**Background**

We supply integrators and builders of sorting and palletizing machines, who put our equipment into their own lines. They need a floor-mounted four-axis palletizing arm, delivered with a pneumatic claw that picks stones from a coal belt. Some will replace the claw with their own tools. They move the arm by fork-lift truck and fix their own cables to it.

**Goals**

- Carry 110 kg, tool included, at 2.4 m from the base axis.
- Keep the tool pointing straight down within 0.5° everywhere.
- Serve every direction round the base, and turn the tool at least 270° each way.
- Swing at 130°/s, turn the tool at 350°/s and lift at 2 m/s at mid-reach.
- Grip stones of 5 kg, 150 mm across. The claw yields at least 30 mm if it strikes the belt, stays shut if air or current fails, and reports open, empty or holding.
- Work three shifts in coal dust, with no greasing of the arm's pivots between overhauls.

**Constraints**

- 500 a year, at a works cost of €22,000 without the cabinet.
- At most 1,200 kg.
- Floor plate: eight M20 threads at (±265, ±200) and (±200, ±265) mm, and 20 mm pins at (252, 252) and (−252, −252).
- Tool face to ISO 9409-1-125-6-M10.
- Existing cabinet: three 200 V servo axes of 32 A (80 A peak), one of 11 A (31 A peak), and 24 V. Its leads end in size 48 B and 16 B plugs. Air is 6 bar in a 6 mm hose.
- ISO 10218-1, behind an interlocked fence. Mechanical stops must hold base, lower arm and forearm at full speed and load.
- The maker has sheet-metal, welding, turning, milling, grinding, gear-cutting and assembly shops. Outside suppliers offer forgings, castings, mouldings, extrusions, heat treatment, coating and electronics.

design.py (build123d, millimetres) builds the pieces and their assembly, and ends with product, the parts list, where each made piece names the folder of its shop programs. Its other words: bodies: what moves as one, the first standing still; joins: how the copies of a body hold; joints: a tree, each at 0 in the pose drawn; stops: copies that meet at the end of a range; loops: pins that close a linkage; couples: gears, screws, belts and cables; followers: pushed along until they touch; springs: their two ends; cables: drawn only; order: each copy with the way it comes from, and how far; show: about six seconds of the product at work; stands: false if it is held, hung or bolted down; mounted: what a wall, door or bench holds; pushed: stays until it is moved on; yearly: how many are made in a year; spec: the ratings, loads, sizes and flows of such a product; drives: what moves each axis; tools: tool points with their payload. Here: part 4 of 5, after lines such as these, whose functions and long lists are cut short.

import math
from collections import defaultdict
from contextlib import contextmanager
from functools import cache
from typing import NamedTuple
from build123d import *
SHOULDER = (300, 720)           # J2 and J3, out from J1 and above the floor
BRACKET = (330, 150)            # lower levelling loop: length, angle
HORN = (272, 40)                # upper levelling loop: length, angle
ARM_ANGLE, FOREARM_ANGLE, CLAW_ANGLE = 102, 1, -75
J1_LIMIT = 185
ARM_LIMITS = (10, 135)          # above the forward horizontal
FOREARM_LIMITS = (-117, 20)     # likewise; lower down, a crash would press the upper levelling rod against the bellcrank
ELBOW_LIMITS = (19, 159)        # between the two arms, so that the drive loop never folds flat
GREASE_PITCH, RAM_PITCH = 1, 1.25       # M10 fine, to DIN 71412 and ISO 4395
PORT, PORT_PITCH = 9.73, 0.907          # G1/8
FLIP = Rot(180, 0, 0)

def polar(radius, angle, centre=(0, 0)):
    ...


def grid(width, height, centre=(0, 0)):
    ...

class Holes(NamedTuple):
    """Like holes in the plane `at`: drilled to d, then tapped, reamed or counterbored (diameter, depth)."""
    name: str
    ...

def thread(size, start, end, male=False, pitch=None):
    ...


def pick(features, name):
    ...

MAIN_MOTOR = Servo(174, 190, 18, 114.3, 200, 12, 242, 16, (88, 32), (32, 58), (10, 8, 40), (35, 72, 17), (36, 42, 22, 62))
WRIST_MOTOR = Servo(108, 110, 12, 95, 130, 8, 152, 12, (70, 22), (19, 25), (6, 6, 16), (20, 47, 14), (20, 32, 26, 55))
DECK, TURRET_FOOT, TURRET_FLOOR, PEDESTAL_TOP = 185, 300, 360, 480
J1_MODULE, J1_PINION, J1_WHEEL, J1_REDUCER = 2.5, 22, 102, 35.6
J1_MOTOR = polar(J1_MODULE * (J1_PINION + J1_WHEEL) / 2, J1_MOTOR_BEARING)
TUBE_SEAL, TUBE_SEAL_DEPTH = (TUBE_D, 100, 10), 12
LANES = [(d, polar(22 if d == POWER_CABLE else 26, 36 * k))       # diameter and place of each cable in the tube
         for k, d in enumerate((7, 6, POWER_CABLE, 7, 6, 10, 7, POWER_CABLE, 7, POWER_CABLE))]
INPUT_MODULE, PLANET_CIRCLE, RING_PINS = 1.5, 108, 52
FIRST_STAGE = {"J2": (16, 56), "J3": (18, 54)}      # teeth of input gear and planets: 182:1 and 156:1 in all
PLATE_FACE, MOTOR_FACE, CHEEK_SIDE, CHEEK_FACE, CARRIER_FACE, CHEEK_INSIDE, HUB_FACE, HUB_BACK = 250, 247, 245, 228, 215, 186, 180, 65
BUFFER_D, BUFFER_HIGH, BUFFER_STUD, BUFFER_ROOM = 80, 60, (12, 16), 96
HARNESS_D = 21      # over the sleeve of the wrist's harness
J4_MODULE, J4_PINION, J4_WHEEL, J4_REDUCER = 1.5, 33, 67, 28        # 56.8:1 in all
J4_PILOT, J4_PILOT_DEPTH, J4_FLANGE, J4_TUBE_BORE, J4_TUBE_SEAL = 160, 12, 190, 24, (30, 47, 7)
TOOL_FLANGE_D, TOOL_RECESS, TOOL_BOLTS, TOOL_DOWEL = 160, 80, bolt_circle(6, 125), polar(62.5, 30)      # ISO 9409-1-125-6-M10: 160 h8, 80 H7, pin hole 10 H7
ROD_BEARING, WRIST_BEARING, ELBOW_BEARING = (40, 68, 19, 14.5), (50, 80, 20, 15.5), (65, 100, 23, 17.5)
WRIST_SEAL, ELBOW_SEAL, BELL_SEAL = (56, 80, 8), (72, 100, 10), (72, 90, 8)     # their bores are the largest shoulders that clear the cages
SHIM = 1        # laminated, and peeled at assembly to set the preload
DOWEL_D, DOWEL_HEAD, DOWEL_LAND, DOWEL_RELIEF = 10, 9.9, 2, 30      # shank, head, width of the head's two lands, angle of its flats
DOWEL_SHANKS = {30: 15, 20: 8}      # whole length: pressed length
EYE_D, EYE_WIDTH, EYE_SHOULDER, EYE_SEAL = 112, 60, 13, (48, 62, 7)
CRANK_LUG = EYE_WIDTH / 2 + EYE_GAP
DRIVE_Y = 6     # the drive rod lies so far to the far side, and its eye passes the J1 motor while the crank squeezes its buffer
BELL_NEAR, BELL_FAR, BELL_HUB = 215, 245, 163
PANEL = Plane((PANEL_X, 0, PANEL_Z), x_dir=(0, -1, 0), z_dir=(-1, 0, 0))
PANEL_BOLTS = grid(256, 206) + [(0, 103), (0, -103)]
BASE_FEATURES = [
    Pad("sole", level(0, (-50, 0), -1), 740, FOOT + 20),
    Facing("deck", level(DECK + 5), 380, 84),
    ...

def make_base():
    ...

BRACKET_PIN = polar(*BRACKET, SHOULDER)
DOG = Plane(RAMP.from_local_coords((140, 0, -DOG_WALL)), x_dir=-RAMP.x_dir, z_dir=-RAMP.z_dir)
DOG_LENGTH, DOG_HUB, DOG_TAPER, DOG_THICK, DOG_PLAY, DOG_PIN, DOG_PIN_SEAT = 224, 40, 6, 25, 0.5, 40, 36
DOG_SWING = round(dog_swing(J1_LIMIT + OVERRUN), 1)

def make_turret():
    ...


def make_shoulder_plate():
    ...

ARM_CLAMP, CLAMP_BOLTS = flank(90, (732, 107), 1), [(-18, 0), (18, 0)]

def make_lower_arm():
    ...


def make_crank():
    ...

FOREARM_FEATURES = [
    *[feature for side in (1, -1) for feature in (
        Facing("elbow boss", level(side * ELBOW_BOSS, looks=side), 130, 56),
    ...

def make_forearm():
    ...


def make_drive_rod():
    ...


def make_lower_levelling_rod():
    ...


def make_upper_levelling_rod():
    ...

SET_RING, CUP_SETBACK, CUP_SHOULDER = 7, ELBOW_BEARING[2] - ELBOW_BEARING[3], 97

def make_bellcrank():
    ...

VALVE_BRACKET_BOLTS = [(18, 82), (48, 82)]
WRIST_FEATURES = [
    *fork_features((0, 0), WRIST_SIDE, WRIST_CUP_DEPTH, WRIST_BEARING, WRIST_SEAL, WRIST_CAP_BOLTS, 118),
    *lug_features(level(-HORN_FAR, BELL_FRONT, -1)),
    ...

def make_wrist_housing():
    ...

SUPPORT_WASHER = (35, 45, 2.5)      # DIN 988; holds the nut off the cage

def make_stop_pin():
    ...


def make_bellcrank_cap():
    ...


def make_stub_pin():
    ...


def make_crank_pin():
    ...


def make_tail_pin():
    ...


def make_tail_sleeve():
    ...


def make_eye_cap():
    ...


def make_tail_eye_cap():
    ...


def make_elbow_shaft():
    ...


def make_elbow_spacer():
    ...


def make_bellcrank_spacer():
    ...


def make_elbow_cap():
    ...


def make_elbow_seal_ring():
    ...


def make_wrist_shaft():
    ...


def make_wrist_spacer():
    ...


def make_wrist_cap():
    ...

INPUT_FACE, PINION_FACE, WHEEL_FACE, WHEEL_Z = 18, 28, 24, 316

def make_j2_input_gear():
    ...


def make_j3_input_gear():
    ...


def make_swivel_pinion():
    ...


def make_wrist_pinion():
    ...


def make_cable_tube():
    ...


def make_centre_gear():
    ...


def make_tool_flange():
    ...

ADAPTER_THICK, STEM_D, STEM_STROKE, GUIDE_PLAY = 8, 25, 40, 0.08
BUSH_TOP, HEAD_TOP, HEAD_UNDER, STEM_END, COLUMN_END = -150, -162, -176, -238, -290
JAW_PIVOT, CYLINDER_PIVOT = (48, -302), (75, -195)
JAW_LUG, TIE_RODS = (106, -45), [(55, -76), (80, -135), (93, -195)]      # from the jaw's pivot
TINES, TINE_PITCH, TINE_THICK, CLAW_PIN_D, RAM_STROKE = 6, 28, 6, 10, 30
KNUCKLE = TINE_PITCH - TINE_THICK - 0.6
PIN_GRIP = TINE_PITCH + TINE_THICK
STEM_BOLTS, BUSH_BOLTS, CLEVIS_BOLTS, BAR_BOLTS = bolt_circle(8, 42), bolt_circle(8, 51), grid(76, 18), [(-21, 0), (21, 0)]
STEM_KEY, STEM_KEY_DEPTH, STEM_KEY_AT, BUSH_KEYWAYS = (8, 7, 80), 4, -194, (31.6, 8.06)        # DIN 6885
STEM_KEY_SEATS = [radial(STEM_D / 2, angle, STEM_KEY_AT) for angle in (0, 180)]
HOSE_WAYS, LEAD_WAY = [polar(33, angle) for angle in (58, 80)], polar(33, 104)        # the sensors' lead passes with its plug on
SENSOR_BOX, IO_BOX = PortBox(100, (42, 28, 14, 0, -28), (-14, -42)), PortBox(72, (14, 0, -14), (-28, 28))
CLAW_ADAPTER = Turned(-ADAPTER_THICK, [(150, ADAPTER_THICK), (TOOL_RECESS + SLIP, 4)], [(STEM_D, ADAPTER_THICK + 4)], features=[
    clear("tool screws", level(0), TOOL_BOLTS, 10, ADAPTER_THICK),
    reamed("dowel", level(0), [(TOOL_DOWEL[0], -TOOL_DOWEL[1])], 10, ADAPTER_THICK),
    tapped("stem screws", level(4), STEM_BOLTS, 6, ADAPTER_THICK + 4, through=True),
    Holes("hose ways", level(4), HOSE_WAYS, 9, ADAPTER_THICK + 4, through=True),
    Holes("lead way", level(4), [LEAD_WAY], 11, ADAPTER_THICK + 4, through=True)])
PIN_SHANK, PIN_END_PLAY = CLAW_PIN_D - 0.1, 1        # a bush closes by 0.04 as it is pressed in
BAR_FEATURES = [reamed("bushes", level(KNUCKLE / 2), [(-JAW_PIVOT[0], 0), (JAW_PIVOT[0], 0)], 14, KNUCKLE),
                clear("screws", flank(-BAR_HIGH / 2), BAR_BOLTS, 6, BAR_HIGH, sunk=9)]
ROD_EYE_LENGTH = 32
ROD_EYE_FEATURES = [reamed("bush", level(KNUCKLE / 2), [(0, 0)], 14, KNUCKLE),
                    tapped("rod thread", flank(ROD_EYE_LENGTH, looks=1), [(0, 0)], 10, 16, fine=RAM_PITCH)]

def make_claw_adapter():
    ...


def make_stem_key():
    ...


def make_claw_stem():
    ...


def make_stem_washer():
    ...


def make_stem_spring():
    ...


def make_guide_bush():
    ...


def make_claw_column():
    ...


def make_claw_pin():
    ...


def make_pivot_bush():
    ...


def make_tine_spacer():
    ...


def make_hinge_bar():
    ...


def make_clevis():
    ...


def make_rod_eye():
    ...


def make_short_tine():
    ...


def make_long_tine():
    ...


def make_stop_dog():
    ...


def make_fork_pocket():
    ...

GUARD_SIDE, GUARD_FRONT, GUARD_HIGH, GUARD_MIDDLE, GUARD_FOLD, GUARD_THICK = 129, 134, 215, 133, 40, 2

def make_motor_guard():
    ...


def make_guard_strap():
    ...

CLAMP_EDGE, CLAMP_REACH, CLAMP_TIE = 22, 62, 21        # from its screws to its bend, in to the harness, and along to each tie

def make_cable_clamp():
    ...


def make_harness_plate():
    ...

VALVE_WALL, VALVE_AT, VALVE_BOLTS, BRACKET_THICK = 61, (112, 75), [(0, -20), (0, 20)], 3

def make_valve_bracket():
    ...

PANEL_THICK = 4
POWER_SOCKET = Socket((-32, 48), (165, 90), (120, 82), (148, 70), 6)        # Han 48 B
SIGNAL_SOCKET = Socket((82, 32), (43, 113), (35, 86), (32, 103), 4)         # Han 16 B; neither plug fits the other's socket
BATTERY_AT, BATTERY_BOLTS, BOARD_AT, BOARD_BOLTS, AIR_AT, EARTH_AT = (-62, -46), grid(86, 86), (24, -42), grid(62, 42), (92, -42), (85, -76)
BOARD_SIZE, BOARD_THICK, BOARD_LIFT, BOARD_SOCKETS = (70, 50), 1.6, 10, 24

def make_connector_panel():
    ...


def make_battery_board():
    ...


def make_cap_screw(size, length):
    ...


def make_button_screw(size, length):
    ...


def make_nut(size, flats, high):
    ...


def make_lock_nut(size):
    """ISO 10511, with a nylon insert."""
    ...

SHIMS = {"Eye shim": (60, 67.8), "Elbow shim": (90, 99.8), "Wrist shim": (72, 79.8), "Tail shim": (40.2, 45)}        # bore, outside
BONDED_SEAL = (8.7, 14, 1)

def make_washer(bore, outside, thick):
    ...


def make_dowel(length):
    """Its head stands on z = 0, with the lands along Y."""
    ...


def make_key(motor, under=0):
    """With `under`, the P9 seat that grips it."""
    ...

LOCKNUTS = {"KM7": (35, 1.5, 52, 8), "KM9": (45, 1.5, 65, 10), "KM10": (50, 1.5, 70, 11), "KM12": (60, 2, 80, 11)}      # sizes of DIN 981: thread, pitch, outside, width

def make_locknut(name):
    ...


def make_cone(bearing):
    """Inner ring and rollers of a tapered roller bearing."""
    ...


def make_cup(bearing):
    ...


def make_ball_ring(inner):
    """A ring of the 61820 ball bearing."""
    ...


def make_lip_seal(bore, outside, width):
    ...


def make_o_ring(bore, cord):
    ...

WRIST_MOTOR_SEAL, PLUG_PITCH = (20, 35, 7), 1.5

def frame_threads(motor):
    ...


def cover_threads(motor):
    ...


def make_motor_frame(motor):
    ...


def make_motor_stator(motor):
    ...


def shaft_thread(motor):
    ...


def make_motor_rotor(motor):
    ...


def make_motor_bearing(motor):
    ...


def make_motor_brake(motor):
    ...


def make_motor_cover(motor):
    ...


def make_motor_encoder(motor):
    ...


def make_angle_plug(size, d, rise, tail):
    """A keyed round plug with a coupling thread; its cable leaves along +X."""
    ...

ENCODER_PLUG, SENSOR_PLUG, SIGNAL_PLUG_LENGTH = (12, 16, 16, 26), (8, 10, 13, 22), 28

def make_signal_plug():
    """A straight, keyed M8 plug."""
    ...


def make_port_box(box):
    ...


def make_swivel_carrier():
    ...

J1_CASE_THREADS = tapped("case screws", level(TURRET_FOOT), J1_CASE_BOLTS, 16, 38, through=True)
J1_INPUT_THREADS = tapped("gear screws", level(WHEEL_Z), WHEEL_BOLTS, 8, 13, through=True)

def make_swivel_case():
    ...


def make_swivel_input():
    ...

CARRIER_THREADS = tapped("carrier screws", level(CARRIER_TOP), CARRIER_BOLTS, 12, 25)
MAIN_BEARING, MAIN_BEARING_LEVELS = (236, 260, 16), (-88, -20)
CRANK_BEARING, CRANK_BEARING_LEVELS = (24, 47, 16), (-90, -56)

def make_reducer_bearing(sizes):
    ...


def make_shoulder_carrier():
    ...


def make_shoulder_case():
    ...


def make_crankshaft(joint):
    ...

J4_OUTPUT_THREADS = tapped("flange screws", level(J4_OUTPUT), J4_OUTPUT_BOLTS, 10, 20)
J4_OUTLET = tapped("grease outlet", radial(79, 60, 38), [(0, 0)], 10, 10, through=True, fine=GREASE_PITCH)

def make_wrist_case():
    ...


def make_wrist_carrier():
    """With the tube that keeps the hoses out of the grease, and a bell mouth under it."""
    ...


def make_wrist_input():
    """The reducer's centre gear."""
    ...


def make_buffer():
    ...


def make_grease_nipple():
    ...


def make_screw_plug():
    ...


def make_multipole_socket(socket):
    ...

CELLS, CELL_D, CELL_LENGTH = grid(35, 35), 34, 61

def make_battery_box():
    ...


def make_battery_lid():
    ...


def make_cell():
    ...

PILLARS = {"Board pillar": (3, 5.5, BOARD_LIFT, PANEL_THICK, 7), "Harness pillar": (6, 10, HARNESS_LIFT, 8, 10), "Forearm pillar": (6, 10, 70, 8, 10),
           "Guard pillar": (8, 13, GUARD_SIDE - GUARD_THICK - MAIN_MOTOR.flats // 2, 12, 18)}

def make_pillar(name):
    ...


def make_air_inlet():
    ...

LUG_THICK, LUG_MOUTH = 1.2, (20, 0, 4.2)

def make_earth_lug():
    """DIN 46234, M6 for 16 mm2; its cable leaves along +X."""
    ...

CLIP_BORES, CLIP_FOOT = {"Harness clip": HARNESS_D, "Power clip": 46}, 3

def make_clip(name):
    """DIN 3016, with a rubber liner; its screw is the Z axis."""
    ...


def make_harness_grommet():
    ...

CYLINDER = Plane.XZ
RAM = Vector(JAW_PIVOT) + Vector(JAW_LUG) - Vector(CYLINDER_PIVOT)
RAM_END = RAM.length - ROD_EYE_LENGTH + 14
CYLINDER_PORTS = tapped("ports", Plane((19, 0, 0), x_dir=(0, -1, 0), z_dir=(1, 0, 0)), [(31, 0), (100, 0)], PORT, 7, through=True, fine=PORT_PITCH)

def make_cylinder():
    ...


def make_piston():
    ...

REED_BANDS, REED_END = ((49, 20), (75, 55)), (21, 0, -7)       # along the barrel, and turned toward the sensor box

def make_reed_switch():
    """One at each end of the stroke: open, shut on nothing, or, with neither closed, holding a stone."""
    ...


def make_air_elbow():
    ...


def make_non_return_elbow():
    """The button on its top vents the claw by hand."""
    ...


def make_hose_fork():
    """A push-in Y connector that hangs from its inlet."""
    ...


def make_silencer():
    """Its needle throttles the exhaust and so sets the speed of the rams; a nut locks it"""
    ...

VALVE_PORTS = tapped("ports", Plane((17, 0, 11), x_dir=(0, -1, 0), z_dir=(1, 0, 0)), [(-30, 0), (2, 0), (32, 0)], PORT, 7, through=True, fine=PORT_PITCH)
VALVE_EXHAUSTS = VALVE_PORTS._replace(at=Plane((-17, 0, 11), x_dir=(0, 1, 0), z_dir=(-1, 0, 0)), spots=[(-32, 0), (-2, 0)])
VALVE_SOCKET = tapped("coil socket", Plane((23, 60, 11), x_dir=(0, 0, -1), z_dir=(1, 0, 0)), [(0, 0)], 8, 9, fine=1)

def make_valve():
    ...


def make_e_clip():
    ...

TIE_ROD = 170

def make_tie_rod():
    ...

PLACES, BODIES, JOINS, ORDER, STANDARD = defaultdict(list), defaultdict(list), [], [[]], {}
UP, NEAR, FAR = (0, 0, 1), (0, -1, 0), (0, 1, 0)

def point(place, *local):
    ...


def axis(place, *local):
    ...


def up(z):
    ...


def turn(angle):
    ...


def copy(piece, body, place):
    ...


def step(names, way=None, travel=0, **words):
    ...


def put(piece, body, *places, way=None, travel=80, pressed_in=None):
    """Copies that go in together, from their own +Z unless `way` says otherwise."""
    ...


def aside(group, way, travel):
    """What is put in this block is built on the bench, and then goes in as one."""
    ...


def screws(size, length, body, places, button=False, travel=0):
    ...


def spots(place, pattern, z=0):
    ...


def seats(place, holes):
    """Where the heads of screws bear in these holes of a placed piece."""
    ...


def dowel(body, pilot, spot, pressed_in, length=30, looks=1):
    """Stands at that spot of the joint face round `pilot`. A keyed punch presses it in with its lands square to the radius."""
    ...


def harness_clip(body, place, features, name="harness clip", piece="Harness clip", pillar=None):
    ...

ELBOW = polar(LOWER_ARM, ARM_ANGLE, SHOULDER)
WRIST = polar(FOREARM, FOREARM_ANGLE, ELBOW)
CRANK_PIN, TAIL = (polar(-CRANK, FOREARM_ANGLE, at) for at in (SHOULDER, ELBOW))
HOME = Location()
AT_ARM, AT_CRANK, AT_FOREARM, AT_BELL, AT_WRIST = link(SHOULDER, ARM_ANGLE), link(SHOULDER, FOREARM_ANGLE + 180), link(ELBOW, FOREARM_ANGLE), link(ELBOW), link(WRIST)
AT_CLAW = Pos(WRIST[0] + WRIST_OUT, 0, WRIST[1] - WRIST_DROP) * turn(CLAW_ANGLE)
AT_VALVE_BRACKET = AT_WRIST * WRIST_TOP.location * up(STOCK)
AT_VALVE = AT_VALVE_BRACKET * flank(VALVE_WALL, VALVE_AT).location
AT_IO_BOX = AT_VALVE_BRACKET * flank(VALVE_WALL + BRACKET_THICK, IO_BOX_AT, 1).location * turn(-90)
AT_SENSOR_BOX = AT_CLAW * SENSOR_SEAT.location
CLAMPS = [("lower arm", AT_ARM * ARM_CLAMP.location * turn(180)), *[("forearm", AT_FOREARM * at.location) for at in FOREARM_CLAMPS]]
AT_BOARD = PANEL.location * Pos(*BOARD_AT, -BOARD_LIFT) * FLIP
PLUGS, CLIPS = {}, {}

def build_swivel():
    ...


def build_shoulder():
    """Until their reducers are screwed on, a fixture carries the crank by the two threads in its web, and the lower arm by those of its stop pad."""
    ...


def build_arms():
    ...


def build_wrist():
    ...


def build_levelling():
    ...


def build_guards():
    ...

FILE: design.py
def build_services():
    for body, seat in CLAMPS:
        put("Cable clamp", body, seat * up(GUARD_THICK) * Rot(0, 180, 0), way=axis(seat))
        screws(8, 12, body, spots(seat, CLAMP_BOLTS, GUARD_THICK))

    harness_clip("wrist", AT_WRIST, WRIST_FEATURES)
    harness_clip("forearm", AT_FOREARM, FOREARM_FEATURES, pillar="Forearm pillar")
    with aside("valve bracket", (1, 0, 0), 80):
        put("Valve bracket", "wrist", AT_VALVE_BRACKET)
        put("Signal box", "wrist", AT_IO_BOX)
        screws(4, 30, "wrist", seats(AT_IO_BOX, IO_BOX.screws()))
        put("Nut M4", "wrist", *spots(AT_IO_BOX * FLIP, IO_BOX.screws().spots, BRACKET_THICK), travel=12)
    screws(6, 16, "wrist", spots(AT_VALVE_BRACKET, VALVE_BRACKET_BOLTS, BRACKET_THICK))
    with aside("valve", (1, 0, 0), 80):
        put("Valve", "wrist", AT_VALVE)
        put("Silencer", "wrist", *seats(AT_VALVE, VALVE_EXHAUSTS), travel=10)
    screws(4, 35, "wrist", spots(AT_VALVE, VALVE_BOLTS, 22))
    put("Nut M4", "wrist", *spots(AT_VALVE * FLIP, VALVE_BOLTS, BRACKET_THICK), travel=12)
    *work, supply = (AT_VALVE * port * turn(angle) for port, angle in zip(VALVE_PORTS.places(), (-140, -125, 0)))
    put("Air elbow", "wrist", *work, travel=10)
    put("Non-return elbow", "wrist", supply, travel=10)
    *signals, coil = seats(AT_IO_BOX, IO_BOX.sockets())
    put("Signal plug", "wrist", *signals, travel=10)
    for socket in (coil * turn(120), *seats(AT_VALVE, VALVE_SOCKET)):
        put("Sensor plug", "wrist", socket, travel=10)

    for piece in CLIP_BORES:
        harness_clip("base", HOME, BASE_FEATURES, piece.lower(), piece)
    face = PANEL.location * up(PANEL_THICK)
    with aside("connector panel", axis(face), 120):
        put("Connector panel", "base", PANEL.location)
        for piece, socket in (("Power socket", POWER_SOCKET), ("Signal socket", SIGNAL_SOCKET)):
            put(piece, "base", face * Pos(*socket.at))
            screws(socket.screw, 10, "base", spots(face, grid(*socket.bolts, socket.at), 4))
        box = face * Pos(*BATTERY_AT)
        put("Battery box", "base", box)
        put("D cell", "base", *spots(box, CELLS, 3 - CELL_LENGTH))
        put("Battery lid", "base", box * up(3))
        screws(4, 10, "base", spots(box, BATTERY_BOLTS, 6))
        put("Air inlet", "base", face * Pos(*AIR_AT))
        put("Air inlet nut", "base", PANEL.location * Pos(*AIR_AT) * FLIP)
        screws(6, 16, "base", [face * Pos(*EARTH_AT)])
        earth = PANEL.location * Pos(*EARTH_AT) * FLIP * turn(180)
        put("Earth lug", "base", earth)
        put("Nut M6", "base", earth * up(LUG_THICK))
        put("Board pillar", "base", *spots(AT_BOARD, BOARD_BOLTS, -BOARD_LIFT))
        put("Battery board", "base", AT_BOARD)
        screws(3, 6, "base", spots(AT_BOARD, BOARD_BOLTS, BOARD_THICK))
    screws(6, 16, "base", spots(face, PANEL_BOLTS))


JAWS = {"near": AT_CLAW * Plane.XZ.location, "far": AT_CLAW * turn(180) * Plane.XZ.location}
RAM_LEAN = math.degrees(math.atan2(RAM.X, -RAM.Y))


def claw_pin(body, place):
    pin = put("Claw pin", body, place, travel=42)
    clip = put("E-clip", body, place * up(-PIN_GRIP / 2 - PIN_END_PLAY - 1.05) * turn(180), way=axis(place, 1, 0, 0), travel=20)
    JOINS.append([clip, pin, "snap"])


def build_jaw(name, side):
    jaw, barrel, ram = f"{name} jaw", f"{name} cylinder", f"{name} ram"
    pivot, half = side * Pos(*JAW_PIVOT), ((TINES - 1) * TINE_PITCH + TINE_THICK) / 2
    with aside(jaw, axis(side, 1, 0, 0), 80):
        for k in range(TINES):
            z = k * TINE_PITCH - half
            put("Long tine" if k in (2, 3) else "Short tine", jaw, pivot * up(z), travel=170)
            if k == 0:
                put("Tie rod", jaw, *spots(pivot, TIE_RODS, TIE_ROD / 2), travel=30)
                put("Nut M8", jaw, *[at * FLIP for at in spots(pivot, TIE_RODS, -half)], travel=20)
            if k < TINES - 1:
                put("Tine spacer", jaw, *spots(pivot, TIE_RODS, z + TINE_THICK), travel=170)
        put("Nut M8", jaw, *spots(pivot, TIE_RODS, half), travel=20)
    claw_pin(jaw, pivot)
    cylinder = side * Pos(*CYLINDER_PIVOT) * turn(RAM_LEAN)
    eye, out = cylinder * Pos(0, -RAM.length), axis(cylinder, 0, -1, 0)
    with aside(barrel, axis(cylinder, 1, 0, 0), 80):
        step([copy("Cylinder barrel", barrel, cylinder), copy("Cylinder piston", ram, cylinder),
              *[copy("Reed switch", barrel, cylinder * CYLINDER.location * up(along) * turn(180 + (swing if name == "near" else -swing)))
                for along, swing in REED_BANDS]])
        put("Thin nut M10", ram, eye * CYLINDER.location * up(-ROD_EYE_LENGTH - 5))
        rod_eye = put("Rod eye", ram, eye, way=out)
        put("Pivot bush", ram, eye * up(-KNUCKLE / 2), pressed_in=rod_eye)
        put("Air elbow", barrel, *[cylinder * port * turn(90 if name == "near" else -90) for port in CYLINDER_PORTS.places()], travel=10)
    claw_pin("claw", side * Pos(*CYLINDER_PIVOT))
    claw_pin(jaw, pivot * Pos(*JAW_LUG))


def build_claw():
    down = (0, 0, -1)
    with aside("claw stem", down, 60):
        adapter = put("Claw adapter", "flange", AT_CLAW)
        dowel("flange", AT_CLAW, *pick(CLAW_ADAPTER.features, "dowel").spots, adapter, 20)
        stem = put("Claw stem", "flange", AT_CLAW, travel=250)
        screws(6, 16, "flange", spots(AT_CLAW, STEM_BOLTS, 10))
    screws(10, 20, "flange", spots(AT_CLAW * FLIP, TOOL_BOLTS, ADAPTER_THICK), button=True)
    put("Stem spring", "flange", AT_CLAW * up(BUSH_TOP), way=down, travel=240)
    for seat in STEM_KEY_SEATS:
        put("Stem key", "flange", AT_CLAW * seat.location, travel=15, pressed_in=stem)
    with aside("claw column", down, 90):
        put("Claw column", "claw", AT_CLAW)
        put("Guide bush", "claw", AT_CLAW)
        screws(5, 20, "claw", spots(AT_CLAW, BUSH_BOLTS, BUSH_TOP))
        put("Clevis", "claw", *[side * Pos(*CYLINDER_PIVOT) for side in JAWS.values()], way=down, travel=130)
        screws(6, 25, "claw", spots(AT_CLAW, CLEVIS_BOLTS, HEAD_TOP))
    put("Stem washer", "flange", AT_CLAW * up(STEM_END) * FLIP)
    screws(8, 20, "flange", [AT_CLAW * up(STEM_END - 4) * FLIP], travel=80)
    bar = JAWS["near"] * Pos(0, JAW_PIVOT[1])
    hinge = put("Hinge bar", "claw", bar, way=down)
    screws(6, 30, "claw", seats(bar, BAR_FEATURES[1]))
    put("Pivot bush", "claw", *spots(bar, BAR_FEATURES[0].spots, -KNUCKLE / 2), pressed_in=hinge)
    for name, side in JAWS.items():
        build_jaw(name, side)
    put("Sensor box", "claw", AT_SENSOR_BOX)
    screws(4, 25, "claw", seats(AT_SENSOR_BOX, SENSOR_BOX.screws()))
    trunk, *inputs = seats(AT_SENSOR_BOX, SENSOR_BOX.sockets())
    put("Signal plug", "claw", trunk, travel=10)
    put("Sensor plug", "claw", *[socket * turn(angle) for socket, angle in zip(inputs, (90, -90, 90, -90))], travel=10)
    # The claw comes off when that one plug is undone and the two hoses are pulled from their forks.
    # The forks hang in their hoses, just under the adapter, and turn with it.
    for lane, (_, y) in enumerate(HOSE_WAYS[:2]):
        put("Hose fork", "flange", AT_CLAW * Pos(25 - 27 * lane, y + 21, -43) * Rot(30, 0, 0), way=axis(AT_CLAW, 0, 1, 0))


for build in (build_swivel, build_shoulder, build_arms, build_wrist, build_levelling, build_guards, build_services, build_claw):
    build()


def copies(piece, shape):
    return [place * shape for place in PLACES[piece]]


if __name__ == "__main__":
    assembly = Compound(children=[
        *copies("Base", make_base()),  # Base
        *copies("O-ring 90x3", make_o_ring(90, 3)),  # O-ring 90x3
        *copies("O-ring 315x3", make_o_ring(315, 3)),  # O-ring 315x3
        *copies("Cable tube", make_cable_tube()),  # Cable tube
        *copies("Screw M6x20", make_cap_screw(6, 20)),  # Screw M6x20
        *copies("Swivel reducer carrier", make_swivel_carrier()),  # Swivel reducer carrier
        *copies("Swivel reducer case", make_swivel_case()),  # Swivel reducer case
        *copies("Swivel reducer input", make_swivel_input()),  # Swivel reducer input
        *copies("Screw M16x120", make_cap_screw(16, 120)),  # Screw M16x120
        *copies("O-ring 379x3", make_o_ring(379, 3)),  # O-ring 379x3
        *copies("Dowel 10x30", make_dowel(30)),  # Dowel 10x30
        *copies("Centre gear", make_centre_gear()),  # Centre gear
        *copies("Screw M8x25", make_cap_screw(8, 25)),  # Screw M8x25
        *copies("Gear bearing inner", make_ball_ring(True)),  # Gear bearing inner
        *copies("Gear bearing outer", make_ball_ring(False)),  # Gear bearing outer
        *copies("Turret", make_turret()),  # Turret
        *copies("Screw M16x80", make_cap_screw(16, 80)),  # Screw M16x80
        *copies("Lip seal 80x100x10", make_lip_seal(*TUBE_SEAL)),  # Lip seal 80x100x10
        *copies("Harness pillar", make_pillar("Harness pillar")),  # Harness pillar
        *copies("Harness plate", make_harness_plate()),  # Harness plate
        *copies("Screw M6x10", make_cap_screw(6, 10)),  # Screw M6x10
        *copies("Harness grommet", make_harness_grommet()),  # Harness grommet
        *copies("Lip seal 65x85x10", make_lip_seal(65, 85, 10)),  # Lip seal 65x85x10
        *copies("Main motor frame", make_motor_frame(MAIN_MOTOR)),  # Main motor frame
        *copies("Main motor stator", make_motor_stator(MAIN_MOTOR)),  # Main motor stator
        *copies("Main motor brake", make_motor_brake(MAIN_MOTOR)),  # Main motor brake
        *copies("Main motor cover", make_motor_cover(MAIN_MOTOR)),  # Main motor cover
        *copies("Main motor encoder", make_motor_encoder(MAIN_MOTOR)),  # Main motor encoder
        *copies("Main motor rotor", make_motor_rotor(MAIN_MOTOR)),  # Main motor rotor
        *copies("Main motor bearing", make_motor_bearing(MAIN_MOTOR)),  # Main motor bearing
        *copies("Main motor key", make_key(MAIN_MOTOR)),  # Main motor key
        *copies("Swivel pinion", make_swivel_pinion()),  # Swivel pinion
        *copies("Bonded seal M8", make_washer(*BONDED_SEAL)),  # Bonded seal M8
        *copies("Screw M8x65", make_cap_screw(8, 65)),  # Screw M8x65
        *copies("Screw M12x35", make_cap_screw(12, 35)),  # Screw M12x35
        *copies("Power plug", make_angle_plug(*MAIN_MOTOR.plug)),  # Power plug
        *copies("Encoder plug", make_angle_plug(*ENCODER_PLUG)),  # Encoder plug
        *copies("Grease nipple", make_grease_nipple()),  # Grease nipple
        *copies("Screw plug", make_screw_plug()),  # Screw plug
        *copies("Harness clip", make_clip("Harness clip")),  # Harness clip
        *copies("Screw M6x12", make_cap_screw(6, 12)),  # Screw M6x12
        *copies("Stop buffer", make_buffer()),  # Stop buffer
        *copies("Firm buffer", make_buffer()),  # Firm buffer
        *copies("Stop dog", make_stop_dog()),  # Stop dog
        *copies("Stop pin", make_stop_pin()),  # Stop pin
        *copies("Crank", make_crank()),  # Crank
        *copies("Crank pin", make_crank_pin()),  # Crank pin
        *copies("Locknut KM10", make_locknut("KM10")),  # Locknut KM10
        *copies("Stub pin", make_stub_pin()),  # Stub pin
        *copies("Drive rod", make_drive_rod()),  # Drive rod
        *copies("Lip seal 48x62x7", make_lip_seal(*EYE_SEAL)),  # Lip seal 48x62x7
        *copies("Rod bearing cone", make_cone(ROD_BEARING)),  # Rod bearing cone
        *copies("Rod bearing cup", make_cup(ROD_BEARING)),  # Rod bearing cup
        *copies("Eye shim", make_washer(*SHIMS["Eye shim"], SHIM)),  # Eye shim
        *copies("Support washer", make_washer(*SUPPORT_WASHER)),  # Support washer
        *copies("Locknut KM7", make_locknut("KM7")),  # Locknut KM7
        *copies("Eye cap", make_eye_cap()),  # Eye cap
        *copies("Button screw M6x16", make_button_screw(6, 16)),  # Button screw M6x16
        *copies("Tail shim", make_washer(*SHIMS["Tail shim"], SHIM)),  # Tail shim
        *copies("Tail eye cap", make_tail_eye_cap()),  # Tail eye cap
        *copies("Tail sleeve", make_tail_sleeve()),  # Tail sleeve
        *copies("Lower arm", make_lower_arm()),  # Lower arm
        *copies("Shoulder reducer case", make_shoulder_case()),  # Shoulder reducer case
        *copies("Shoulder reducer carrier", make_shoulder_carrier()),  # Shoulder reducer carrier
        *copies("Reducer main bearing", make_reducer_bearing(MAIN_BEARING)),  # Reducer main bearing
        *copies("Reducer crank bearing", make_reducer_bearing(CRANK_BEARING)),  # Reducer crank bearing
        *copies("J2 reducer crankshaft", make_crankshaft("J2")),  # J2 reducer crankshaft
        *copies("O-ring 279x3", make_o_ring(279, 3)),  # O-ring 279x3
        *copies("Screw M12x40", make_cap_screw(12, 40)),  # Screw M12x40
        *copies("Shoulder plate", make_shoulder_plate()),  # Shoulder plate
        *copies("O-ring 208x3", make_o_ring(208, 3)),  # O-ring 208x3
        *copies("Screw M12x55", make_cap_screw(12, 55)),  # Screw M12x55
        *copies("Lip seal 50x72x8", make_lip_seal(50, 72, 8)),  # Lip seal 50x72x8
        *copies("J2 input gear", make_j2_input_gear()),  # J2 input gear
        *copies("J3 reducer crankshaft", make_crankshaft("J3")),  # J3 reducer crankshaft
        *copies("J3 input gear", make_j3_input_gear()),  # J3 input gear
        *copies("Forearm", make_forearm()),  # Forearm
        *copies("Elbow spacer", make_elbow_spacer()),  # Elbow spacer
        *copies("Lip seal 72x100x10", make_lip_seal(*ELBOW_SEAL)),  # Lip seal 72x100x10
        *copies("Elbow bearing cone", make_cone(ELBOW_BEARING)),  # Elbow bearing cone
        *copies("Elbow bearing cup", make_cup(ELBOW_BEARING)),  # Elbow bearing cup
        *copies("Elbow shim", make_washer(*SHIMS["Elbow shim"], SHIM)),  # Elbow shim
        *copies("Elbow shaft", make_elbow_shaft()),  # Elbow shaft
        *copies("Elbow cap", make_elbow_cap()),  # Elbow cap
        *copies("Screw M6x16", make_cap_screw(6, 16)),  # Screw M6x16
        *copies("Elbow seal ring", make_elbow_seal_ring()),  # Elbow seal ring
        *copies("Bellcrank spacer", make_bellcrank_spacer()),  # Bellcrank spacer
        *copies("Lip seal 72x90x8", make_lip_seal(*BELL_SEAL)),  # Lip seal 72x90x8
        *copies("Tail pin", make_tail_pin()),  # Tail pin
        *copies("Wrist housing", make_wrist_housing()),  # Wrist housing
        *copies("Wrist spacer", make_wrist_spacer()),  # Wrist spacer
        *copies("Lip seal 56x80x8", make_lip_seal(*WRIST_SEAL)),  # Lip seal 56x80x8
        *copies("Wrist bearing cone", make_cone(WRIST_BEARING)),  # Wrist bearing cone
        *copies("Wrist bearing cup", make_cup(WRIST_BEARING)),  # Wrist bearing cup
        *copies("Wrist shim", make_washer(*SHIMS["Wrist shim"], SHIM)),  # Wrist shim
        *copies("Wrist shaft", make_wrist_shaft()),  # Wrist shaft
        *copies("Locknut KM9", make_locknut("KM9")),  # Locknut KM9
        *copies("Wrist cap", make_wrist_cap()),  # Wrist cap
        *copies("Wrist reducer case", make_wrist_case()),  # Wrist reducer case
        *copies("Wrist reducer carrier", make_wrist_carrier()),  # Wrist reducer carrier
        *copies("O-ring 155x3", make_o_ring(155, 3)),  # O-ring 155x3
        *copies("Screw M8x35", make_cap_screw(8, 35)),  # Screw M8x35
        *copies("Lip seal 30x47x7", make_lip_seal(*J4_TUBE_SEAL)),  # Lip seal 30x47x7
        *copies("O-ring 100x3", make_o_ring(100, 3)),  # O-ring 100x3
        *copies("Wrist motor frame", make_motor_frame(WRIST_MOTOR)),  # Wrist motor frame
        *copies("Wrist motor stator", make_motor_stator(WRIST_MOTOR)),  # Wrist motor stator
        *copies("Wrist motor brake", make_motor_brake(WRIST_MOTOR)),  # Wrist motor brake
        *copies("Wrist motor cover", make_motor_cover(WRIST_MOTOR)),  # Wrist motor cover
        *copies("Wrist motor encoder", make_motor_encoder(WRIST_MOTOR)),  # Wrist motor encoder
        *copies("Wrist motor rotor", make_motor_rotor(WRIST_MOTOR)),  # Wrist motor rotor
        *copies("Wrist motor bearing", make_motor_bearing(WRIST_MOTOR)),  # Wrist motor bearing
        *copies("Wrist motor key", make_key(WRIST_MOTOR)),  # Wrist motor key
        *copies("Wrist reducer input", make_wrist_input()),  # Wrist reducer input
        *copies("Wrist motor seal", make_lip_seal(*WRIST_MOTOR_SEAL)),  # Wrist motor seal
        *copies("Wrist pinion", make_wrist_pinion()),  # Wrist pinion
        *copies("Wrist power plug", make_angle_plug(*WRIST_MOTOR.plug)),  # Wrist power plug
        *copies("Tool flange", make_tool_flange()),  # Tool flange
        *copies("Screw M10x25", make_cap_screw(10, 25)),  # Screw M10x25
        *copies("Bellcrank", make_bellcrank()),  # Bellcrank
        *copies("Upper levelling rod", make_upper_levelling_rod()),  # Upper levelling rod
        *copies("Bellcrank bearing cone", make_cone(ELBOW_BEARING)),  # Bellcrank bearing cone
        *copies("Bellcrank bearing cup", make_cup(ELBOW_BEARING)),  # Bellcrank bearing cup
        *copies("Bellcrank bearing cone ring", make_washer(ELBOW_BEARING[0], BELL_SEAL[0], SET_RING)),  # Bellcrank bearing cone ring
        *copies("Bellcrank bearing cup ring", make_washer(90, ELBOW_BEARING[1], SET_RING)),  # Bellcrank bearing cup ring
        *copies("Bellcrank cap", make_bellcrank_cap()),  # Bellcrank cap
        *copies("Locknut KM12", make_locknut("KM12")),  # Locknut KM12
        *copies("Lower levelling rod", make_lower_levelling_rod()),  # Lower levelling rod
        *copies("Guard pillar", make_pillar("Guard pillar")),  # Guard pillar
        *copies("Guard strap", make_guard_strap()),  # Guard strap
        *copies("Motor guard", make_motor_guard()),  # Motor guard
        *copies("Button screw M5x12", make_button_screw(5, 12)),  # Button screw M5x12
        *copies("Nut M5", make_lock_nut(5)),  # Nut M5
        *copies("Button screw M8x16", make_button_screw(8, 16)),  # Button screw M8x16
        *copies("Fork pocket", make_fork_pocket()),  # Fork pocket
        *copies("Screw M12x20", make_cap_screw(12, 20)),  # Screw M12x20
        *copies("Cable clamp", make_cable_clamp()),  # Cable clamp
        *copies("Screw M8x12", make_cap_screw(8, 12)),  # Screw M8x12
        *copies("Forearm pillar", make_pillar("Forearm pillar")),  # Forearm pillar
        *copies("Valve bracket", make_valve_bracket()),  # Valve bracket

        *copies("Valve", make_valve()),  # Valve
        *copies("Silencer", make_silencer()),  # Silencer
        *copies("Screw M4x35", make_cap_screw(4, 35)),  # Screw M4x35
        *copies("Nut M4", make_lock_nut(4)),  # Nut M4
        *copies("Air elbow", make_air_elbow()),  # Air elbow
        *copies("Non-return elbow", make_non_return_elbow()),  # Non-return elbow
        *copies("Power clip", make_clip("Power clip")),  # Power clip
        *copies("Connector panel", make_connector_panel()),  # Connector panel
        *copies("Power socket", make_multipole_socket(POWER_SOCKET)),  # Power socket
        *copies("Signal socket", make_multipole_socket(SIGNAL_SOCKET)),  # Signal socket
        *copies("Screw M4x10", make_cap_screw(4, 10)),  # Screw M4x10
        *copies("Battery box", make_battery_box()),  # Battery box
        *copies("D cell", make_cell()),  # D cell
        *copies("Battery lid", make_battery_lid()),  # Battery lid
        *copies("Air inlet", make_air_inlet()),  # Air inlet
        *copies("Air inlet nut", make_nut(14, 17, 4)),  # Air inlet nut
        *copies("Earth lug", make_earth_lug()),  # Earth lug
        *copies("Nut M6", make_lock_nut(6)),  # Nut M6
        *copies("Board pillar", make_pillar("Board pillar")),  # Board pillar
        *copies("Battery board", make_battery_board()),  # Battery board
        *copies("Screw M3x6", make_cap_screw(3, 6)),  # Screw M3x6
        *copies("Claw adapter", make_claw_adapter()),  # Claw adapter
        *copies("Claw stem", make_claw_stem()),  # Claw stem
        *copies("Dowel 10x20", make_dowel(20)),  # Dowel 10x20
        *copies("Button screw M10x20", make_button_screw(10, 20)),  # Button screw M10x20
        *copies("Stem spring", make_stem_spring()),  # Stem spring
        *copies("Claw column", make_claw_column()),  # Claw column
        *copies("Guide bush", make_guide_bush()),  # Guide bush
        *copies("Screw M5x20", make_cap_screw(5, 20)),  # Screw M5x20
        *copies("Clevis", make_clevis()),  # Clevis
        *copies("Screw M6x25", make_cap_screw(6, 25)),  # Screw M6x25
        *copies("Stem key", make_stem_key()),  # Stem key
        *copies("Stem washer", make_stem_washer()),  # Stem washer
        *copies("Screw M8x20", make_cap_screw(8, 20)),  # Screw M8x20
        *copies("Hinge bar", make_hinge_bar()),  # Hinge bar
        *copies("Screw M6x30", make_cap_screw(6, 30)),  # Screw M6x30
        *copies("Pivot bush", make_pivot_bush()),  # Pivot bush
        *copies("Short tine", make_short_tine()),  # Short tine
        *copies("Tie rod", make_tie_rod()),  # Tie rod
        *copies("Nut M8", make_lock_nut(8)),  # Nut M8
        *copies("Tine spacer", make_tine_spacer()),  # Tine spacer
        *copies("Long tine", make_long_tine()),  # Long tine
        *copies("Claw pin", make_claw_pin()),  # Claw pin
        *copies("E-clip", make_e_clip()),  # E-clip
        *copies("Cylinder barrel", make_cylinder()),  # Cylinder barrel
        *copies("Cylinder piston", make_piston()),  # Cylinder piston
        *copies("Reed switch", make_reed_switch()),  # Reed switch
        *copies("Thin nut M10", make_nut(10, 16, 5)),  # Thin nut M10
        *copies("Rod eye", make_rod_eye()),  # Rod eye
        *copies("Hose fork", make_hose_fork()),  # Hose fork
        *copies("Signal box", make_port_box(IO_BOX)),  # Signal box
        *copies("Sensor box", make_port_box(SENSOR_BOX)),  # Sensor box
        *copies("Signal plug", make_signal_plug()),  # Signal plug
        *copies("Sensor plug", make_angle_plug(*SENSOR_PLUG)),  # Sensor plug
        *copies("Screw M4x30", make_cap_screw(4, 30)),  # Screw M4x30
        *copies("Screw M4x25", make_cap_screw(4, 25)),  # Screw M4x25
    ])


# ================================================================ product
YELLOW, CAP_GREY, TINE_GREY, MOTOR_RED = "#e3bc12 paint", "#5f6372 paint", "#737b8a paint", "#d62b42 plastic"
IRON, CAST_ALLOY, ALLOY, TOUGH_STEEL, GEAR_STEEL = "ductile iron", "aluminium A356", "aluminium 6061-T6", "alloy steel 42CrMo4", "case-hardening steel 16MnCr5"
FAMILIES = [
    (IRON, "#26282b paint", ["Base"]),
    (IRON, YELLOW, ["Turret", "Shoulder plate", "Lower arm", "Crank", "Forearm", "Drive rod", "Upper levelling rod"]),
    (CAST_ALLOY, YELLOW, ["Lower levelling rod", "Bellcrank", "Wrist housing"]),
    (TOUGH_STEEL, "steel", ["Elbow shaft", "Wrist shaft"]),
    (TOUGH_STEEL, "blackened steel", ["Crank pin"]),
    (TOUGH_STEEL, "chrome", ["Claw stem"]),
    (TOUGH_STEEL, "zinc steel", ["Claw pin", "Stop pin", "Stub pin", "Tail pin"]),
    ("structural steel S355", "zinc steel", ["Stop dog", "Fork pocket"]),
    (GEAR_STEEL, "steel", ["J2 input gear", "J3 input gear", "Swivel pinion", "Centre gear", "Wrist pinion"]),
    ("steel C45", "blackened steel", ["Tail sleeve", "Elbow spacer", "Bellcrank spacer", "Wrist spacer", "Cable tube", "Tool flange", "Stem washer", "Tine spacer"]),
    ("steel C45", "zinc steel", ["Claw adapter", "Hinge bar", "Rod eye"]),
    (ALLOY, YELLOW, ["Eye cap", "Tail eye cap", "Elbow seal ring"]),
    (ALLOY, CAP_GREY, ["Elbow cap", "Bellcrank cap", "Wrist cap"]),
    (ALLOY, "aluminium", ["Claw column", "Clevis"]),
    ("phosphor bronze", "tin", ["Guide bush"]),
    ("phosphor bronze", "bronze", ["Pivot bush"]),
    ("spring steel", "zinc steel", ["Stem spring"]),
    ("wear steel 450 HB", TINE_GREY, ["Long tine", "Short tine"]),
    ("steel DC01", "black paint", ["Motor guard"]),
    ("steel DC01", "#454b54 paint", ["Guard strap", "Connector panel"]),
    ("steel DC01", YELLOW, ["Cable clamp", "Harness plate", "Valve bracket"]),
    ("FR4", "green plastic", ["Battery board"]),
]
MADE = {name: {"folder": name.lower().replace(" ", "_"), "material": material, "finish": finish} for material, finish, names in FAMILIES for name in names}
MADE["Rod eye"]["threads"] = pick(ROD_EYE_FEATURES, "rod thread").threads()


def bought(name, finish, grams, *threads, material="steel"):
    listed = [t for item in threads for t in (item.threads() if isinstance(item, Holes) else [item])]
    return {"bought": name, "finish": finish, "material": material, "grams": grams, **({"threads": listed} if listed else {})}


def stud(size, length, pitch=None):
    return thread(size, (0, 0, 0), (0, 0, -length), male=True, pitch=pitch)


def servo_pieces(kind, motor, name, grams):
    frame, stator, rotor, brake, bearing, cover, encoder = grams
    return {f"{kind} frame": bought(name, "black paint", frame, *frame_threads(motor), material="aluminium"),
            f"{kind} stator": bought(name, "copper", stator), f"{kind} rotor": bought(name, "steel", rotor, shaft_thread(motor)),
            f"{kind} brake": bought(name, "zinc steel", brake), f"{kind} bearing": bought(name, "steel", bearing),
            f"{kind} cover": bought(name, MOTOR_RED, cover, *cover_threads(motor), material="PBT-GF30"),
            f"{kind} encoder": bought(name, "green plastic", encoder, material="FR4"),
            f"{kind} key": bought("parallel key DIN 6885 A {} x {} x {}".format(*motor.key), "steel", math.prod(motor.key) // 135)}


SWIVEL_REDUCER = "hollow cycloidal reducer, RV-320C size, 35.6:1, 3136 N m"
SHOULDER_REDUCER = "cycloidal reducer, RV-500N size, 52 pins, 4900 N m"
WRIST_REDUCER = "hollow cycloidal reducer with centre gear and cable tube, 28:1, 412 N m"
WRIST_SERVO = "AC servo motor 200 V 1.6 kW, 8 N m, 4000 rpm, with 8 N m brake, shaft seal and absolute encoder"
BEARING_SET = "matched pair of tapered roller bearings 32013 DB, with both intermediate rings"
AIR_CYLINDER = "double-acting air cylinder, bore 32, stroke 30, 10 bar, with two 24 V reed switches"
BOUGHT = {
    **servo_pieces("Main motor", MAIN_MOTOR, "AC servo motor 200 V 5.5 kW, 30 N m, 4000 rpm, with 35 N m brake and absolute encoder", (7500, 10000, 6500, 3500, 290, 700, 200)),
    **servo_pieces("Wrist motor", WRIST_MOTOR, WRIST_SERVO, (2600, 1400, 950, 700, 100, 250, 60)),
    "Wrist motor seal": bought(WRIST_SERVO, "black rubber", 8, material="rubber FKM"),
    "Swivel reducer carrier": bought(SWIVEL_REDUCER, "steel", 48000),
    "Swivel reducer case": bought(SWIVEL_REDUCER, "blackened steel", 28000, J1_CASE_THREADS),
    "Swivel reducer input": bought(SWIVEL_REDUCER, "steel", 3500, J1_INPUT_THREADS),
    "Shoulder reducer carrier": bought(SHOULDER_REDUCER, "steel", 37000, CARRIER_THREADS),
    "Reducer main bearing": bought(SHOULDER_REDUCER, "steel", 900),
    "Reducer crank bearing": bought(SHOULDER_REDUCER, "steel", 120),
    "Shoulder reducer case": bought(SHOULDER_REDUCER, "blackened steel", 12000),
    **{f"{joint} reducer crankshaft": bought(SHOULDER_REDUCER, "steel", 1000) for joint in FIRST_STAGE},
    "Wrist reducer case": bought(WRIST_REDUCER, "#2c3338 paint", 3300, J4_OUTLET),
    "Wrist reducer carrier": bought(WRIST_REDUCER, "blackened steel", 5800, J4_OUTPUT_THREADS),
    "Wrist reducer input": bought(WRIST_REDUCER, "steel", 750),
    **{f"{kind} bearing {ring}": bought(f"tapered roller bearing {number}", "steel", round(grams * share))
       for kind, number, grams in (("Rod", 32008, 280), ("Wrist", 32010, 380), ("Elbow", 32013, 630)) for ring, share in (("cone", 0.65), ("cup", 0.35))},
    **{f"Bellcrank bearing {part}": bought(BEARING_SET, "steel", grams) for part, grams in (("cone", 410), ("cup", 220), ("cone ring", 40), ("cup ring", 80))},
    "Support washer": bought("support washer DIN 988 S {} x {} x {}".format(*SUPPORT_WASHER), "steel", 12),
    "Stem key": bought("parallel key DIN 6885 A {} x {} x {}".format(*STEM_KEY), "steel", 34),
    **{f"Gear bearing {ring}": bought("ball bearing 61820, 100 x 125 x 13", "steel", 155) for ring in ("inner", "outer")},
    **{f"Locknut {name}": bought(f"self-locking slotted nut with a spring-steel friction ring, size {name}", "blackened steel", round(0.006 * (outside ** 2 - size ** 2) * width),
                                 thread(size, (0, 0, 0), (0, 0, width), pitch=pitch))
       for name, (size, pitch, outside, width) in LOCKNUTS.items()},
    **{name: bought(f"laminated shim washer {bore} x {outside} x {SHIM}", "steel", round(0.006 * (outside ** 2 - bore ** 2) * SHIM))
       for name, (bore, outside) in SHIMS.items()},
    "Bonded seal M8": bought("bonded seal washer {} x {} x {}".format(*BONDED_SEAL), "zinc steel", 0.7),
    "Power plug": bought("keyed angle plug for motor and brake, 4 poles of 80 A for 10 mm2 and 2 of 13 A", "black plastic", 260, stud(MAIN_MOTOR.plug[0], 7, PLUG_PITCH), material="aluminium"),
    "Wrist power plug": bought("keyed angle plug for motor and brake, 6 poles, 46 A", "black plastic", 140, stud(WRIST_MOTOR.plug[0], 7, PLUG_PITCH), material="aluminium"),
    "Encoder plug": bought("keyed angle plug for an encoder, 10 poles", "black plastic", 25, stud(ENCODER_PLUG[0], 7), material="PA6"),
    "Signal plug": bought("keyed straight plug M8, 8 poles, IP67", "black plastic", 8, stud(8, 7, 1), material="PA6"),
    "Sensor plug": bought("keyed angle plug M8, 3 poles, IP67", "black plastic", 7, stud(8, 7, 1), material="PA6"),
    "Signal box": bought("passive distributor M8, 8 poles to one socket of 8 and one of 3, 24 V, IP67", "black plastic", 45, IO_BOX.sockets(), material="PA6"),
    "Sensor box": bought("passive sensor distributor M8, 8 poles to four sockets of 3, 24 V, IP67", "dark grey plastic", 65, SENSOR_BOX.sockets(), material="PA6"),
    "Stop buffer": bought(f"urethane buffer {BUFFER_D} x {BUFFER_HIGH}, 90 Shore A, with M{BUFFER_STUD[0]} stud", "#c9a035 rubber", 480, stud(*BUFFER_STUD), material="TPU"),
    "Firm buffer": bought(f"urethane buffer {BUFFER_D} x {BUFFER_HIGH}, 95 Shore A, 4.5 kN/mm, with M{BUFFER_STUD[0]} stud", "#a8452f rubber", 480, stud(*BUFFER_STUD), material="TPU"),
    "Grease nipple": bought("grease nipple DIN 71412 A M10 x 1", "zinc steel", 8, stud(10, 7, GREASE_PITCH)),
    "Screw plug": bought("taper screw plug DIN 906 M10 x 1", "zinc steel", 4, stud(10, 8, GREASE_PITCH)),
    **{name: bought(f"rubber-lined cable clamp DIN 3016, {bore} x 15", "zinc steel", round(0.85 * bore)) for name, bore in CLIP_BORES.items()},
    "Harness grommet": bought("split grommet for ten cables", "black rubber", 42, material="rubber NBR"),
    "Earth lug": bought("ring terminal DIN 46234 6-16", "tin", 4, material="copper"),
    "Power socket": bought("multipole socket Han 48 B with two K 6/6 inserts, 690 V, 12 poles of 100 A and 12 of 16 A", "aluminium", 950, material="aluminium"),
    "Signal socket": bought("multipole socket Han 16 B with a 72 DD insert, 250 V, 72 poles of 10 A", "aluminium", 260, material="aluminium"),
    "Battery box": bought("battery holder for four D cells, 6 V", "black plastic", 110, material="ABS"),
    "Battery lid": bought("lid of the battery holder, with contacts", "black plastic", 45, material="ABS"),
    "D cell": bought("alkaline cell LR20, 1.5 V", "zinc steel", 140),
    **{name: bought(f"hexagon pillar M{size} x {length}, male and female", "zinc steel", round(0.0065 * flats ** 2 * length),
                    stud(size, stud_length), thread(size, (0, 0, length), (0, 0, length - hole)))
       for name, (size, flats, length, stud_length, hole) in PILLARS.items()},
    "Air inlet": bought("bulkhead push-in union M14 x 1 for 6 mm hose", "brass", 30, stud(14, 20, 1), material="brass"),
    "Air inlet nut": bought("bulkhead nut M14 x 1", "brass", 3, thread(14, (0, 0, 0), (0, 0, 4), pitch=1), material="brass"),
    "Air elbow": bought("push-in swivel elbow G1/8 for 6 mm hose", "light grey plastic", 12, stud(PORT, 5, PORT_PITCH), material="brass"),
    "Non-return elbow": bought("push-in elbow G1/8 with non-return valve and vent button, for 6 mm hose", "light grey plastic", 14, stud(PORT, 5, PORT_PITCH), material="brass"),
    "Hose fork": bought("push-in Y connector for 6 mm hose", "dark grey plastic", 5, material="PBT-GF30"),
    "Silencer": bought("sintered exhaust silencer G1/8 with throttle needle and locknut", "bronze", 15, stud(PORT, 5, PORT_PITCH), material="brass"),
    "Valve": bought("5/2 solenoid valve G1/8, 24 V 2 W, with M8 socket", "black plastic", 180, VALVE_PORTS, VALVE_EXHAUSTS, VALVE_SOCKET, material="aluminium"),
    "Cylinder barrel": bought(AIR_CYLINDER, "aluminium", 230, CYLINDER_PORTS, material="aluminium"),
    "Cylinder piston": bought(AIR_CYLINDER, "chrome", 110, thread(10, (0, 22 - RAM_END, 0), (0, -RAM_END, 0), male=True, pitch=RAM_PITCH)),
    "Reed switch": bought(AIR_CYLINDER, "light grey plastic", 4, material="PA6"),
    "Tie rod": {"bought": f"ROD M8x{TIE_ROD}"},
    "E-clip": {"bought": "DIN6799 8"},
    "Thin nut M10": {"bought": f"ISO4035 M10x{RAM_PITCH}"},
    **{f"Nut M{size}": {"bought": f"ISO10511 M{size}", "finish": "blackened steel"} for size in (4, 5, 6, 8)},
    **{f"Dowel {DOWEL_D}x{length}": bought(f"diamond locating pin, hardened and ground, shank {DOWEL_D} p6 x {pressed}, head {DOWEL_HEAD} x {length - pressed}", "steel", length // 2)
       for length, pressed in DOWEL_SHANKS.items()},
}


def hinge(name, on, moves, at, about=FAR, **words):
    return {"name": name, "type": "hinge", "on": on, "moves": moves, "at": list(at) if len(at) == 3 else [at[0], 0, at[1]], "axis": list(about), **words}


def pin_at(at, y=0):
    return [at[0], y, at[1]]


# J2 and J3 turn forward and down for positive values. J3 is given as the angle at the elbow; its motor works through the crank, so it turns with J2 too.
# The controller counts J3 from the horizontal and also keeps it within FOREARM_LIMITS, where the crank's buffers stand. The two ranges thus depend
# on each other, which "after" says for one setting of each only
# The swinging stop backs the limits of J1, and six buffers those of the lower arm, the crank and the angle between them.
# The links are open, which works behind an interlocked fence.
ELBOW_ANGLE = 180 - ARM_ANGLE + FOREARM_ANGLE
J2_RANGE = [ARM_ANGLE - a for a in ARM_LIMITS[::-1]]
J3_RANGE = [ELBOW_ANGLE - ELBOW_LIMITS[1], FOREARM_ANGLE - FOREARM_LIMITS[0] - 61]      # with J2 at 61, where the crank's limit comes 3 degrees before the elbow's
JOINTS = [
    hinge("J1", "base", "turret", (0, 0, 240), UP, range=[-J1_LIMIT, J1_LIMIT]),
    hinge("swinging stop", "turret", "stop dog", point(DOG.location, 0, 0, DOG_THICK / 2), axis(DOG.location), range=[-DOG_SWING, DOG_SWING]),
    hinge("J2", "turret", "lower arm", pin_at(SHOULDER, -HUB_FACE), range=J2_RANGE, after={"J3": 14}),
    hinge("J3", "lower arm", "forearm", ELBOW, range=J3_RANGE, after={"J2": 61}),
    hinge("crank", "turret", "crank", pin_at(SHOULDER, HUB_FACE)),
    hinge("crank pin", "crank", "drive rod", pin_at(CRANK_PIN, DRIVE_Y)),
    hinge("bellcrank pivot", "forearm", "bellcrank", pin_at(ELBOW, BELL_NEAR)),
    hinge("bracket pin", "turret", "lower rod", pin_at(BRACKET_PIN, BELL_FAR + CRANK_LUG)),
    hinge("front pin", "bellcrank", "upper rod", pin_at(polar(*HORN, ELBOW), BELL_NEAR - CRANK_LUG)),
    hinge("wrist pivot", "forearm", "wrist", WRIST),
    hinge("J4", "wrist", "flange", point(AT_CLAW, 0, 0, 50), UP, range=[-360, 360]),
    {"name": "stem", "type": "slide", "on": "flange", "moves": "claw", "at": point(AT_CLAW, 0, 0, HEAD_UNDER), "axis": list(UP), "range": [0, STEM_STROKE]},
    hinge("centre gear", "turret", "centre gear", (0, 0, WHEEL_Z), UP),
    hinge("J1 rotor", "turret", "J1 rotor", (*J1_MOTOR, PEDESTAL_TOP), UP),
    hinge("wrist gear", "wrist", "wrist gear", point(PLACES["Wrist reducer input"][0], 0, 0, 0), UP),
    hinge("J4 rotor", "wrist", "J4 rotor", point(PLACES["Wrist motor rotor"][0], 0, 0, 35), UP),
]
LOOPS = [
    {"between": ["drive rod", "forearm"], "at": pin_at(TAIL, DRIVE_Y), "axis": FAR},
    {"between": ["lower rod", "bellcrank"], "at": pin_at(polar(*BRACKET, ELBOW), BELL_FAR + CRANK_LUG), "axis": FAR},
    {"between": ["upper rod", "wrist"], "at": pin_at(polar(*HORN, WRIST), BELL_NEAR - CRANK_LUG), "axis": FAR},
]
COUPLES = [
    {"follows": "centre gear", "drive": "J1", "ratio": -J1_REDUCER, "between": ["Swivel reducer input-1", "Swivel reducer case-1"], "unit": True},
    {"follows": "J1 rotor", "drive": "centre gear", "ratio": -J1_WHEEL / J1_PINION, "between": ["Swivel pinion-1", "Centre gear-1"]},
    {"follows": "wrist gear", "drive": "J4", "ratio": J4_REDUCER, "between": ["Wrist reducer input-1", "Wrist reducer carrier-1"], "unit": True},
    {"follows": "J4 rotor", "drive": "wrist gear", "ratio": -J4_WHEEL / J4_PINION, "between": ["Wrist pinion-1", "Wrist reducer input-1"]},
]
# Rated torque: the motor's 30 or 8 N m times the ratio, at 80% efficiency, and no more than the reducer's rating.
# At full reach, weight and payload put 2,900 N m on the J2 reducer and 1,700 N m on the J3 reducer.
DRIVES = [
    {"joint": "J1", "by": ["Main motor stator-1", "Main motor rotor-1"], "rated": 3100, "peak": 7800, "speed": 145, "brake": True},
    {"joint": "J2", "by": ["Main motor stator-2", "Main motor rotor-2"], "rated": 4360, "peak": 10500, "speed": 130, "brake": True},
    {"joint": "J3", "by": ["Main motor stator-3", "Main motor rotor-3"], "with": "J2", "rated": 3700, "peak": 9000, "speed": 140, "brake": True},
    {"joint": "J4", "by": ["Wrist motor stator-1", "Wrist motor rotor-1"], "rated": 360, "peak": 1000, "speed": 420, "brake": True},
]
STOPS = [{"joint": "stem", "at": 0, "between": ["Guide bush-1", "Stem washer-1"]},
         {"joint": "stem", "at": STEM_STROKE, "between": ["Hinge bar-1", "Screw M8x20-1"]},
         *[{"joint": "swinging stop", "at": side * DOG_SWING, "between": ["Stop dog-1", "Turret-1"]} for side in (-1, 1)]]
for n, (joint, output, side) in enumerate((("J2", "J2", -1), ("J3", "crank", 1)), 1):
    JOINTS.append(hinge(f"{joint} rotor", "turret", f"{joint} rotor", pin_at(SHOULDER, side * MOTOR_FACE)))
    gear, (sun, planet) = f"{joint} input gear-1", FIRST_STAGE[joint]
    for k, place in enumerate(PLACES[f"{joint} reducer crankshaft"], 1):
        shaft, name = f"{joint} reducer crankshaft-{k}", f"{joint} crankshaft {k}"
        JOINTS.append(hinge(name, "turret", name, point(place, 0, 0, -60)))
        if k == 1:
            COUPLES.append({"follows": name, "drive": output, "ratio": RING_PINS, "between": [shaft, f"Shoulder reducer case-{n}"], "unit": True})
            COUPLES.append({"follows": f"{joint} rotor", "drive": name, "ratio": -planet / sun, "between": [gear, shaft]})
        else:
            COUPLES.append({"follows": name, "drive": f"{joint} rotor", "ratio": -sun / planet, "between": [shaft, gear]})
for n, (name, side) in enumerate(JAWS.items(), 1):
    barrel, piston, top = f"Cylinder barrel-{n}", f"Cylinder piston-{n}", point(side, *CYLINDER_PIVOT)
    JOINTS += [hinge(f"{name} jaw", "claw", f"{name} jaw", point(side, *JAW_PIVOT), axis(side)),
               hinge(f"{name} cylinder", "claw", f"{name} cylinder", top, axis(side)),
               {"name": f"{name} ram", "type": "slide", "on": f"{name} cylinder", "moves": f"{name} ram", "at": top, "axis": axis(side, *RAM.normalized()), "range": [0, RAM_STROKE]}]
    LOOPS.append({"between": [f"{name} ram", f"{name} jaw"], "at": point(side * Pos(*JAW_PIVOT), *JAW_LUG), "axis": axis(side)})
    DRIVES.append({"joint": f"{name} ram", "by": [barrel, piston], "rated": 480, "peak": 480, "speed": 120})       # 6 bar on a bore of 32
    STOPS += [{"joint": f"{name} ram", "at": end, "between": [piston, barrel]} for end in (0, RAM_STROKE)]

# Supply rails, all but the 6 V and the air from the controller's cabinet, which holds their breakers and fuses, and whose stop button opens the servo contactors and drops the brakes:
#   200 V three-phase servo power, 32 A rated and 80 A peak each: amplifier axes 1 to 3 > power socket (100 A) > 19 mm cables (4 x 10 mm2) > 80 A plugs > J1, J2, J3 motors
#   200 V three-phase servo power, 11 A rated and 31 A peak: amplifier axis 4 > power socket > 10 mm cable (4 x 1.5 mm2) > J4 motor
#   24 V, 5 A: brake output > one more pair in each motor cable > the four brakes
#   5 V, 1.2 A and serial data: encoder inputs > signal socket > 7 mm cables > the four encoders
#   6 V, under 1 mA: four D cells > battery board with its fuse > signal socket > the encoders, while the cabinet is off
#   24 V, 0.5 A: one output and four inputs > signal socket > 6 mm cable (8 x 0.25 mm2) > signal box on the wrist; from there the output > 3 mm lead > valve coil,
#     and the inputs > 5 mm lead through J4 > sensor box on the claw > a 3 mm lead to each of the four reed switches; every lead has keyed M8 plugs
#   air, 6 bar: inlet > 6 mm hose > non-return elbow with vent button > valve > two 6 mm hoses through J4 > forks > both ends of both cylinders; without current or air the claw stays shut;
#     the spent air leaves through a throttling silencer in each of the valve's exhausts, set for a stroke of 0.25 s
#   earth: 16 mm2 from the earth screw to the power socket, and on in each motor cable
def via(body, place, at, way):
    return [body, point(place, *at), axis(place, *Vector(way).normalized())]


def cable(d, *through, finish="black rubber"):
    return {"d": d, "finish": finish, "through": list(through)}


def through_clip(body, name="harness clip", offset=(0, 0), way=1):
    return [via(body, CLIPS[body, name], (way * x, *offset), (way, 0, 0)) for x in (-8, 8)]


def on_clamp(number, ties, way=1, inside=False):
    """Where the harness is strapped to the outside or the inside of a cable clamp's tongue."""
    face = CLAMP_EDGE + (1.5 * GUARD_THICK - HARNESS_D / 2 if inside else 2.5 * GUARD_THICK + HARNESS_D / 2)
    return [via(*CLAMPS[number], (way * tie * CLAMP_TIE, -face, -CLAMP_REACH), (way, 0, 0)) for tie in ties]


def at_plug(body, piece, number, way=1):
    """Where a lead leaves (1) or enters (-1) an M8 plug."""
    _, _, rise, tail = SENSOR_PLUG
    at, along = ((tail, 0, rise), (way, 0, 0)) if piece == "Sensor plug" else ((0, 0, SIGNAL_PLUG_LENGTH), (0, 0, way))
    return via(body, PLACES[piece][number], at, along)


# For each clip in the base: its socket, the radius of the bundle's bend above it, and the place of each lane's cable in it
BUNDLES = {"power clip": (POWER_SOCKET, 72, {2: (-13, -2), 7: (13, -2), 9: (0, 13), 5: (0, -16)}),
           "harness clip": (SIGNAL_SOCKET, 56, {lane: polar(7, 90 - 72 * k) for k, lane in enumerate((0, 8, 6, 4, 3))})}
UNDER_CLIP = 60


def riser(lane):
    """Diameter and way of a cable from the back of the panel, through its clip, under the deck, and up its lane in the cable tube and the grommet.
    It is free for 0.6 m between clip and grommet, so that J1 twists it by 310 degrees a metre; these are robot cables for 360."""
    d, (x, y) = LANES[lane]
    way = [via("base", PANEL.location, (*AIR_AT, -16), (0, 0, -1)), via("base", HOME, (-235, -90, 48), (1, 0.1, -0.35))]
    for name, (socket, bend, places) in BUNDLES.items():
        if lane in places:
            clip, (across, out) = CLIPS["base", name], places[lane]
            way = [via("base", PANEL.location * Pos(*socket.at), (across, 14 - out, -16), (0, 0, -1)), via("base", clip, (out - bend - 8, across, bend), (0, 0, -1)),
                   *through_clip("base", name, (across, out)), via("base", clip, (out + UNDER_CLIP + 8, across, -UNDER_CLIP), (0, 0, -1))]
    return [d, *way, via("base", HOME, (-70, y, 58 - x), (1, 0, 0)), via("base", HOME, (x, y, 128), UP), via("turret", HOME, (x, y, 397), UP)]
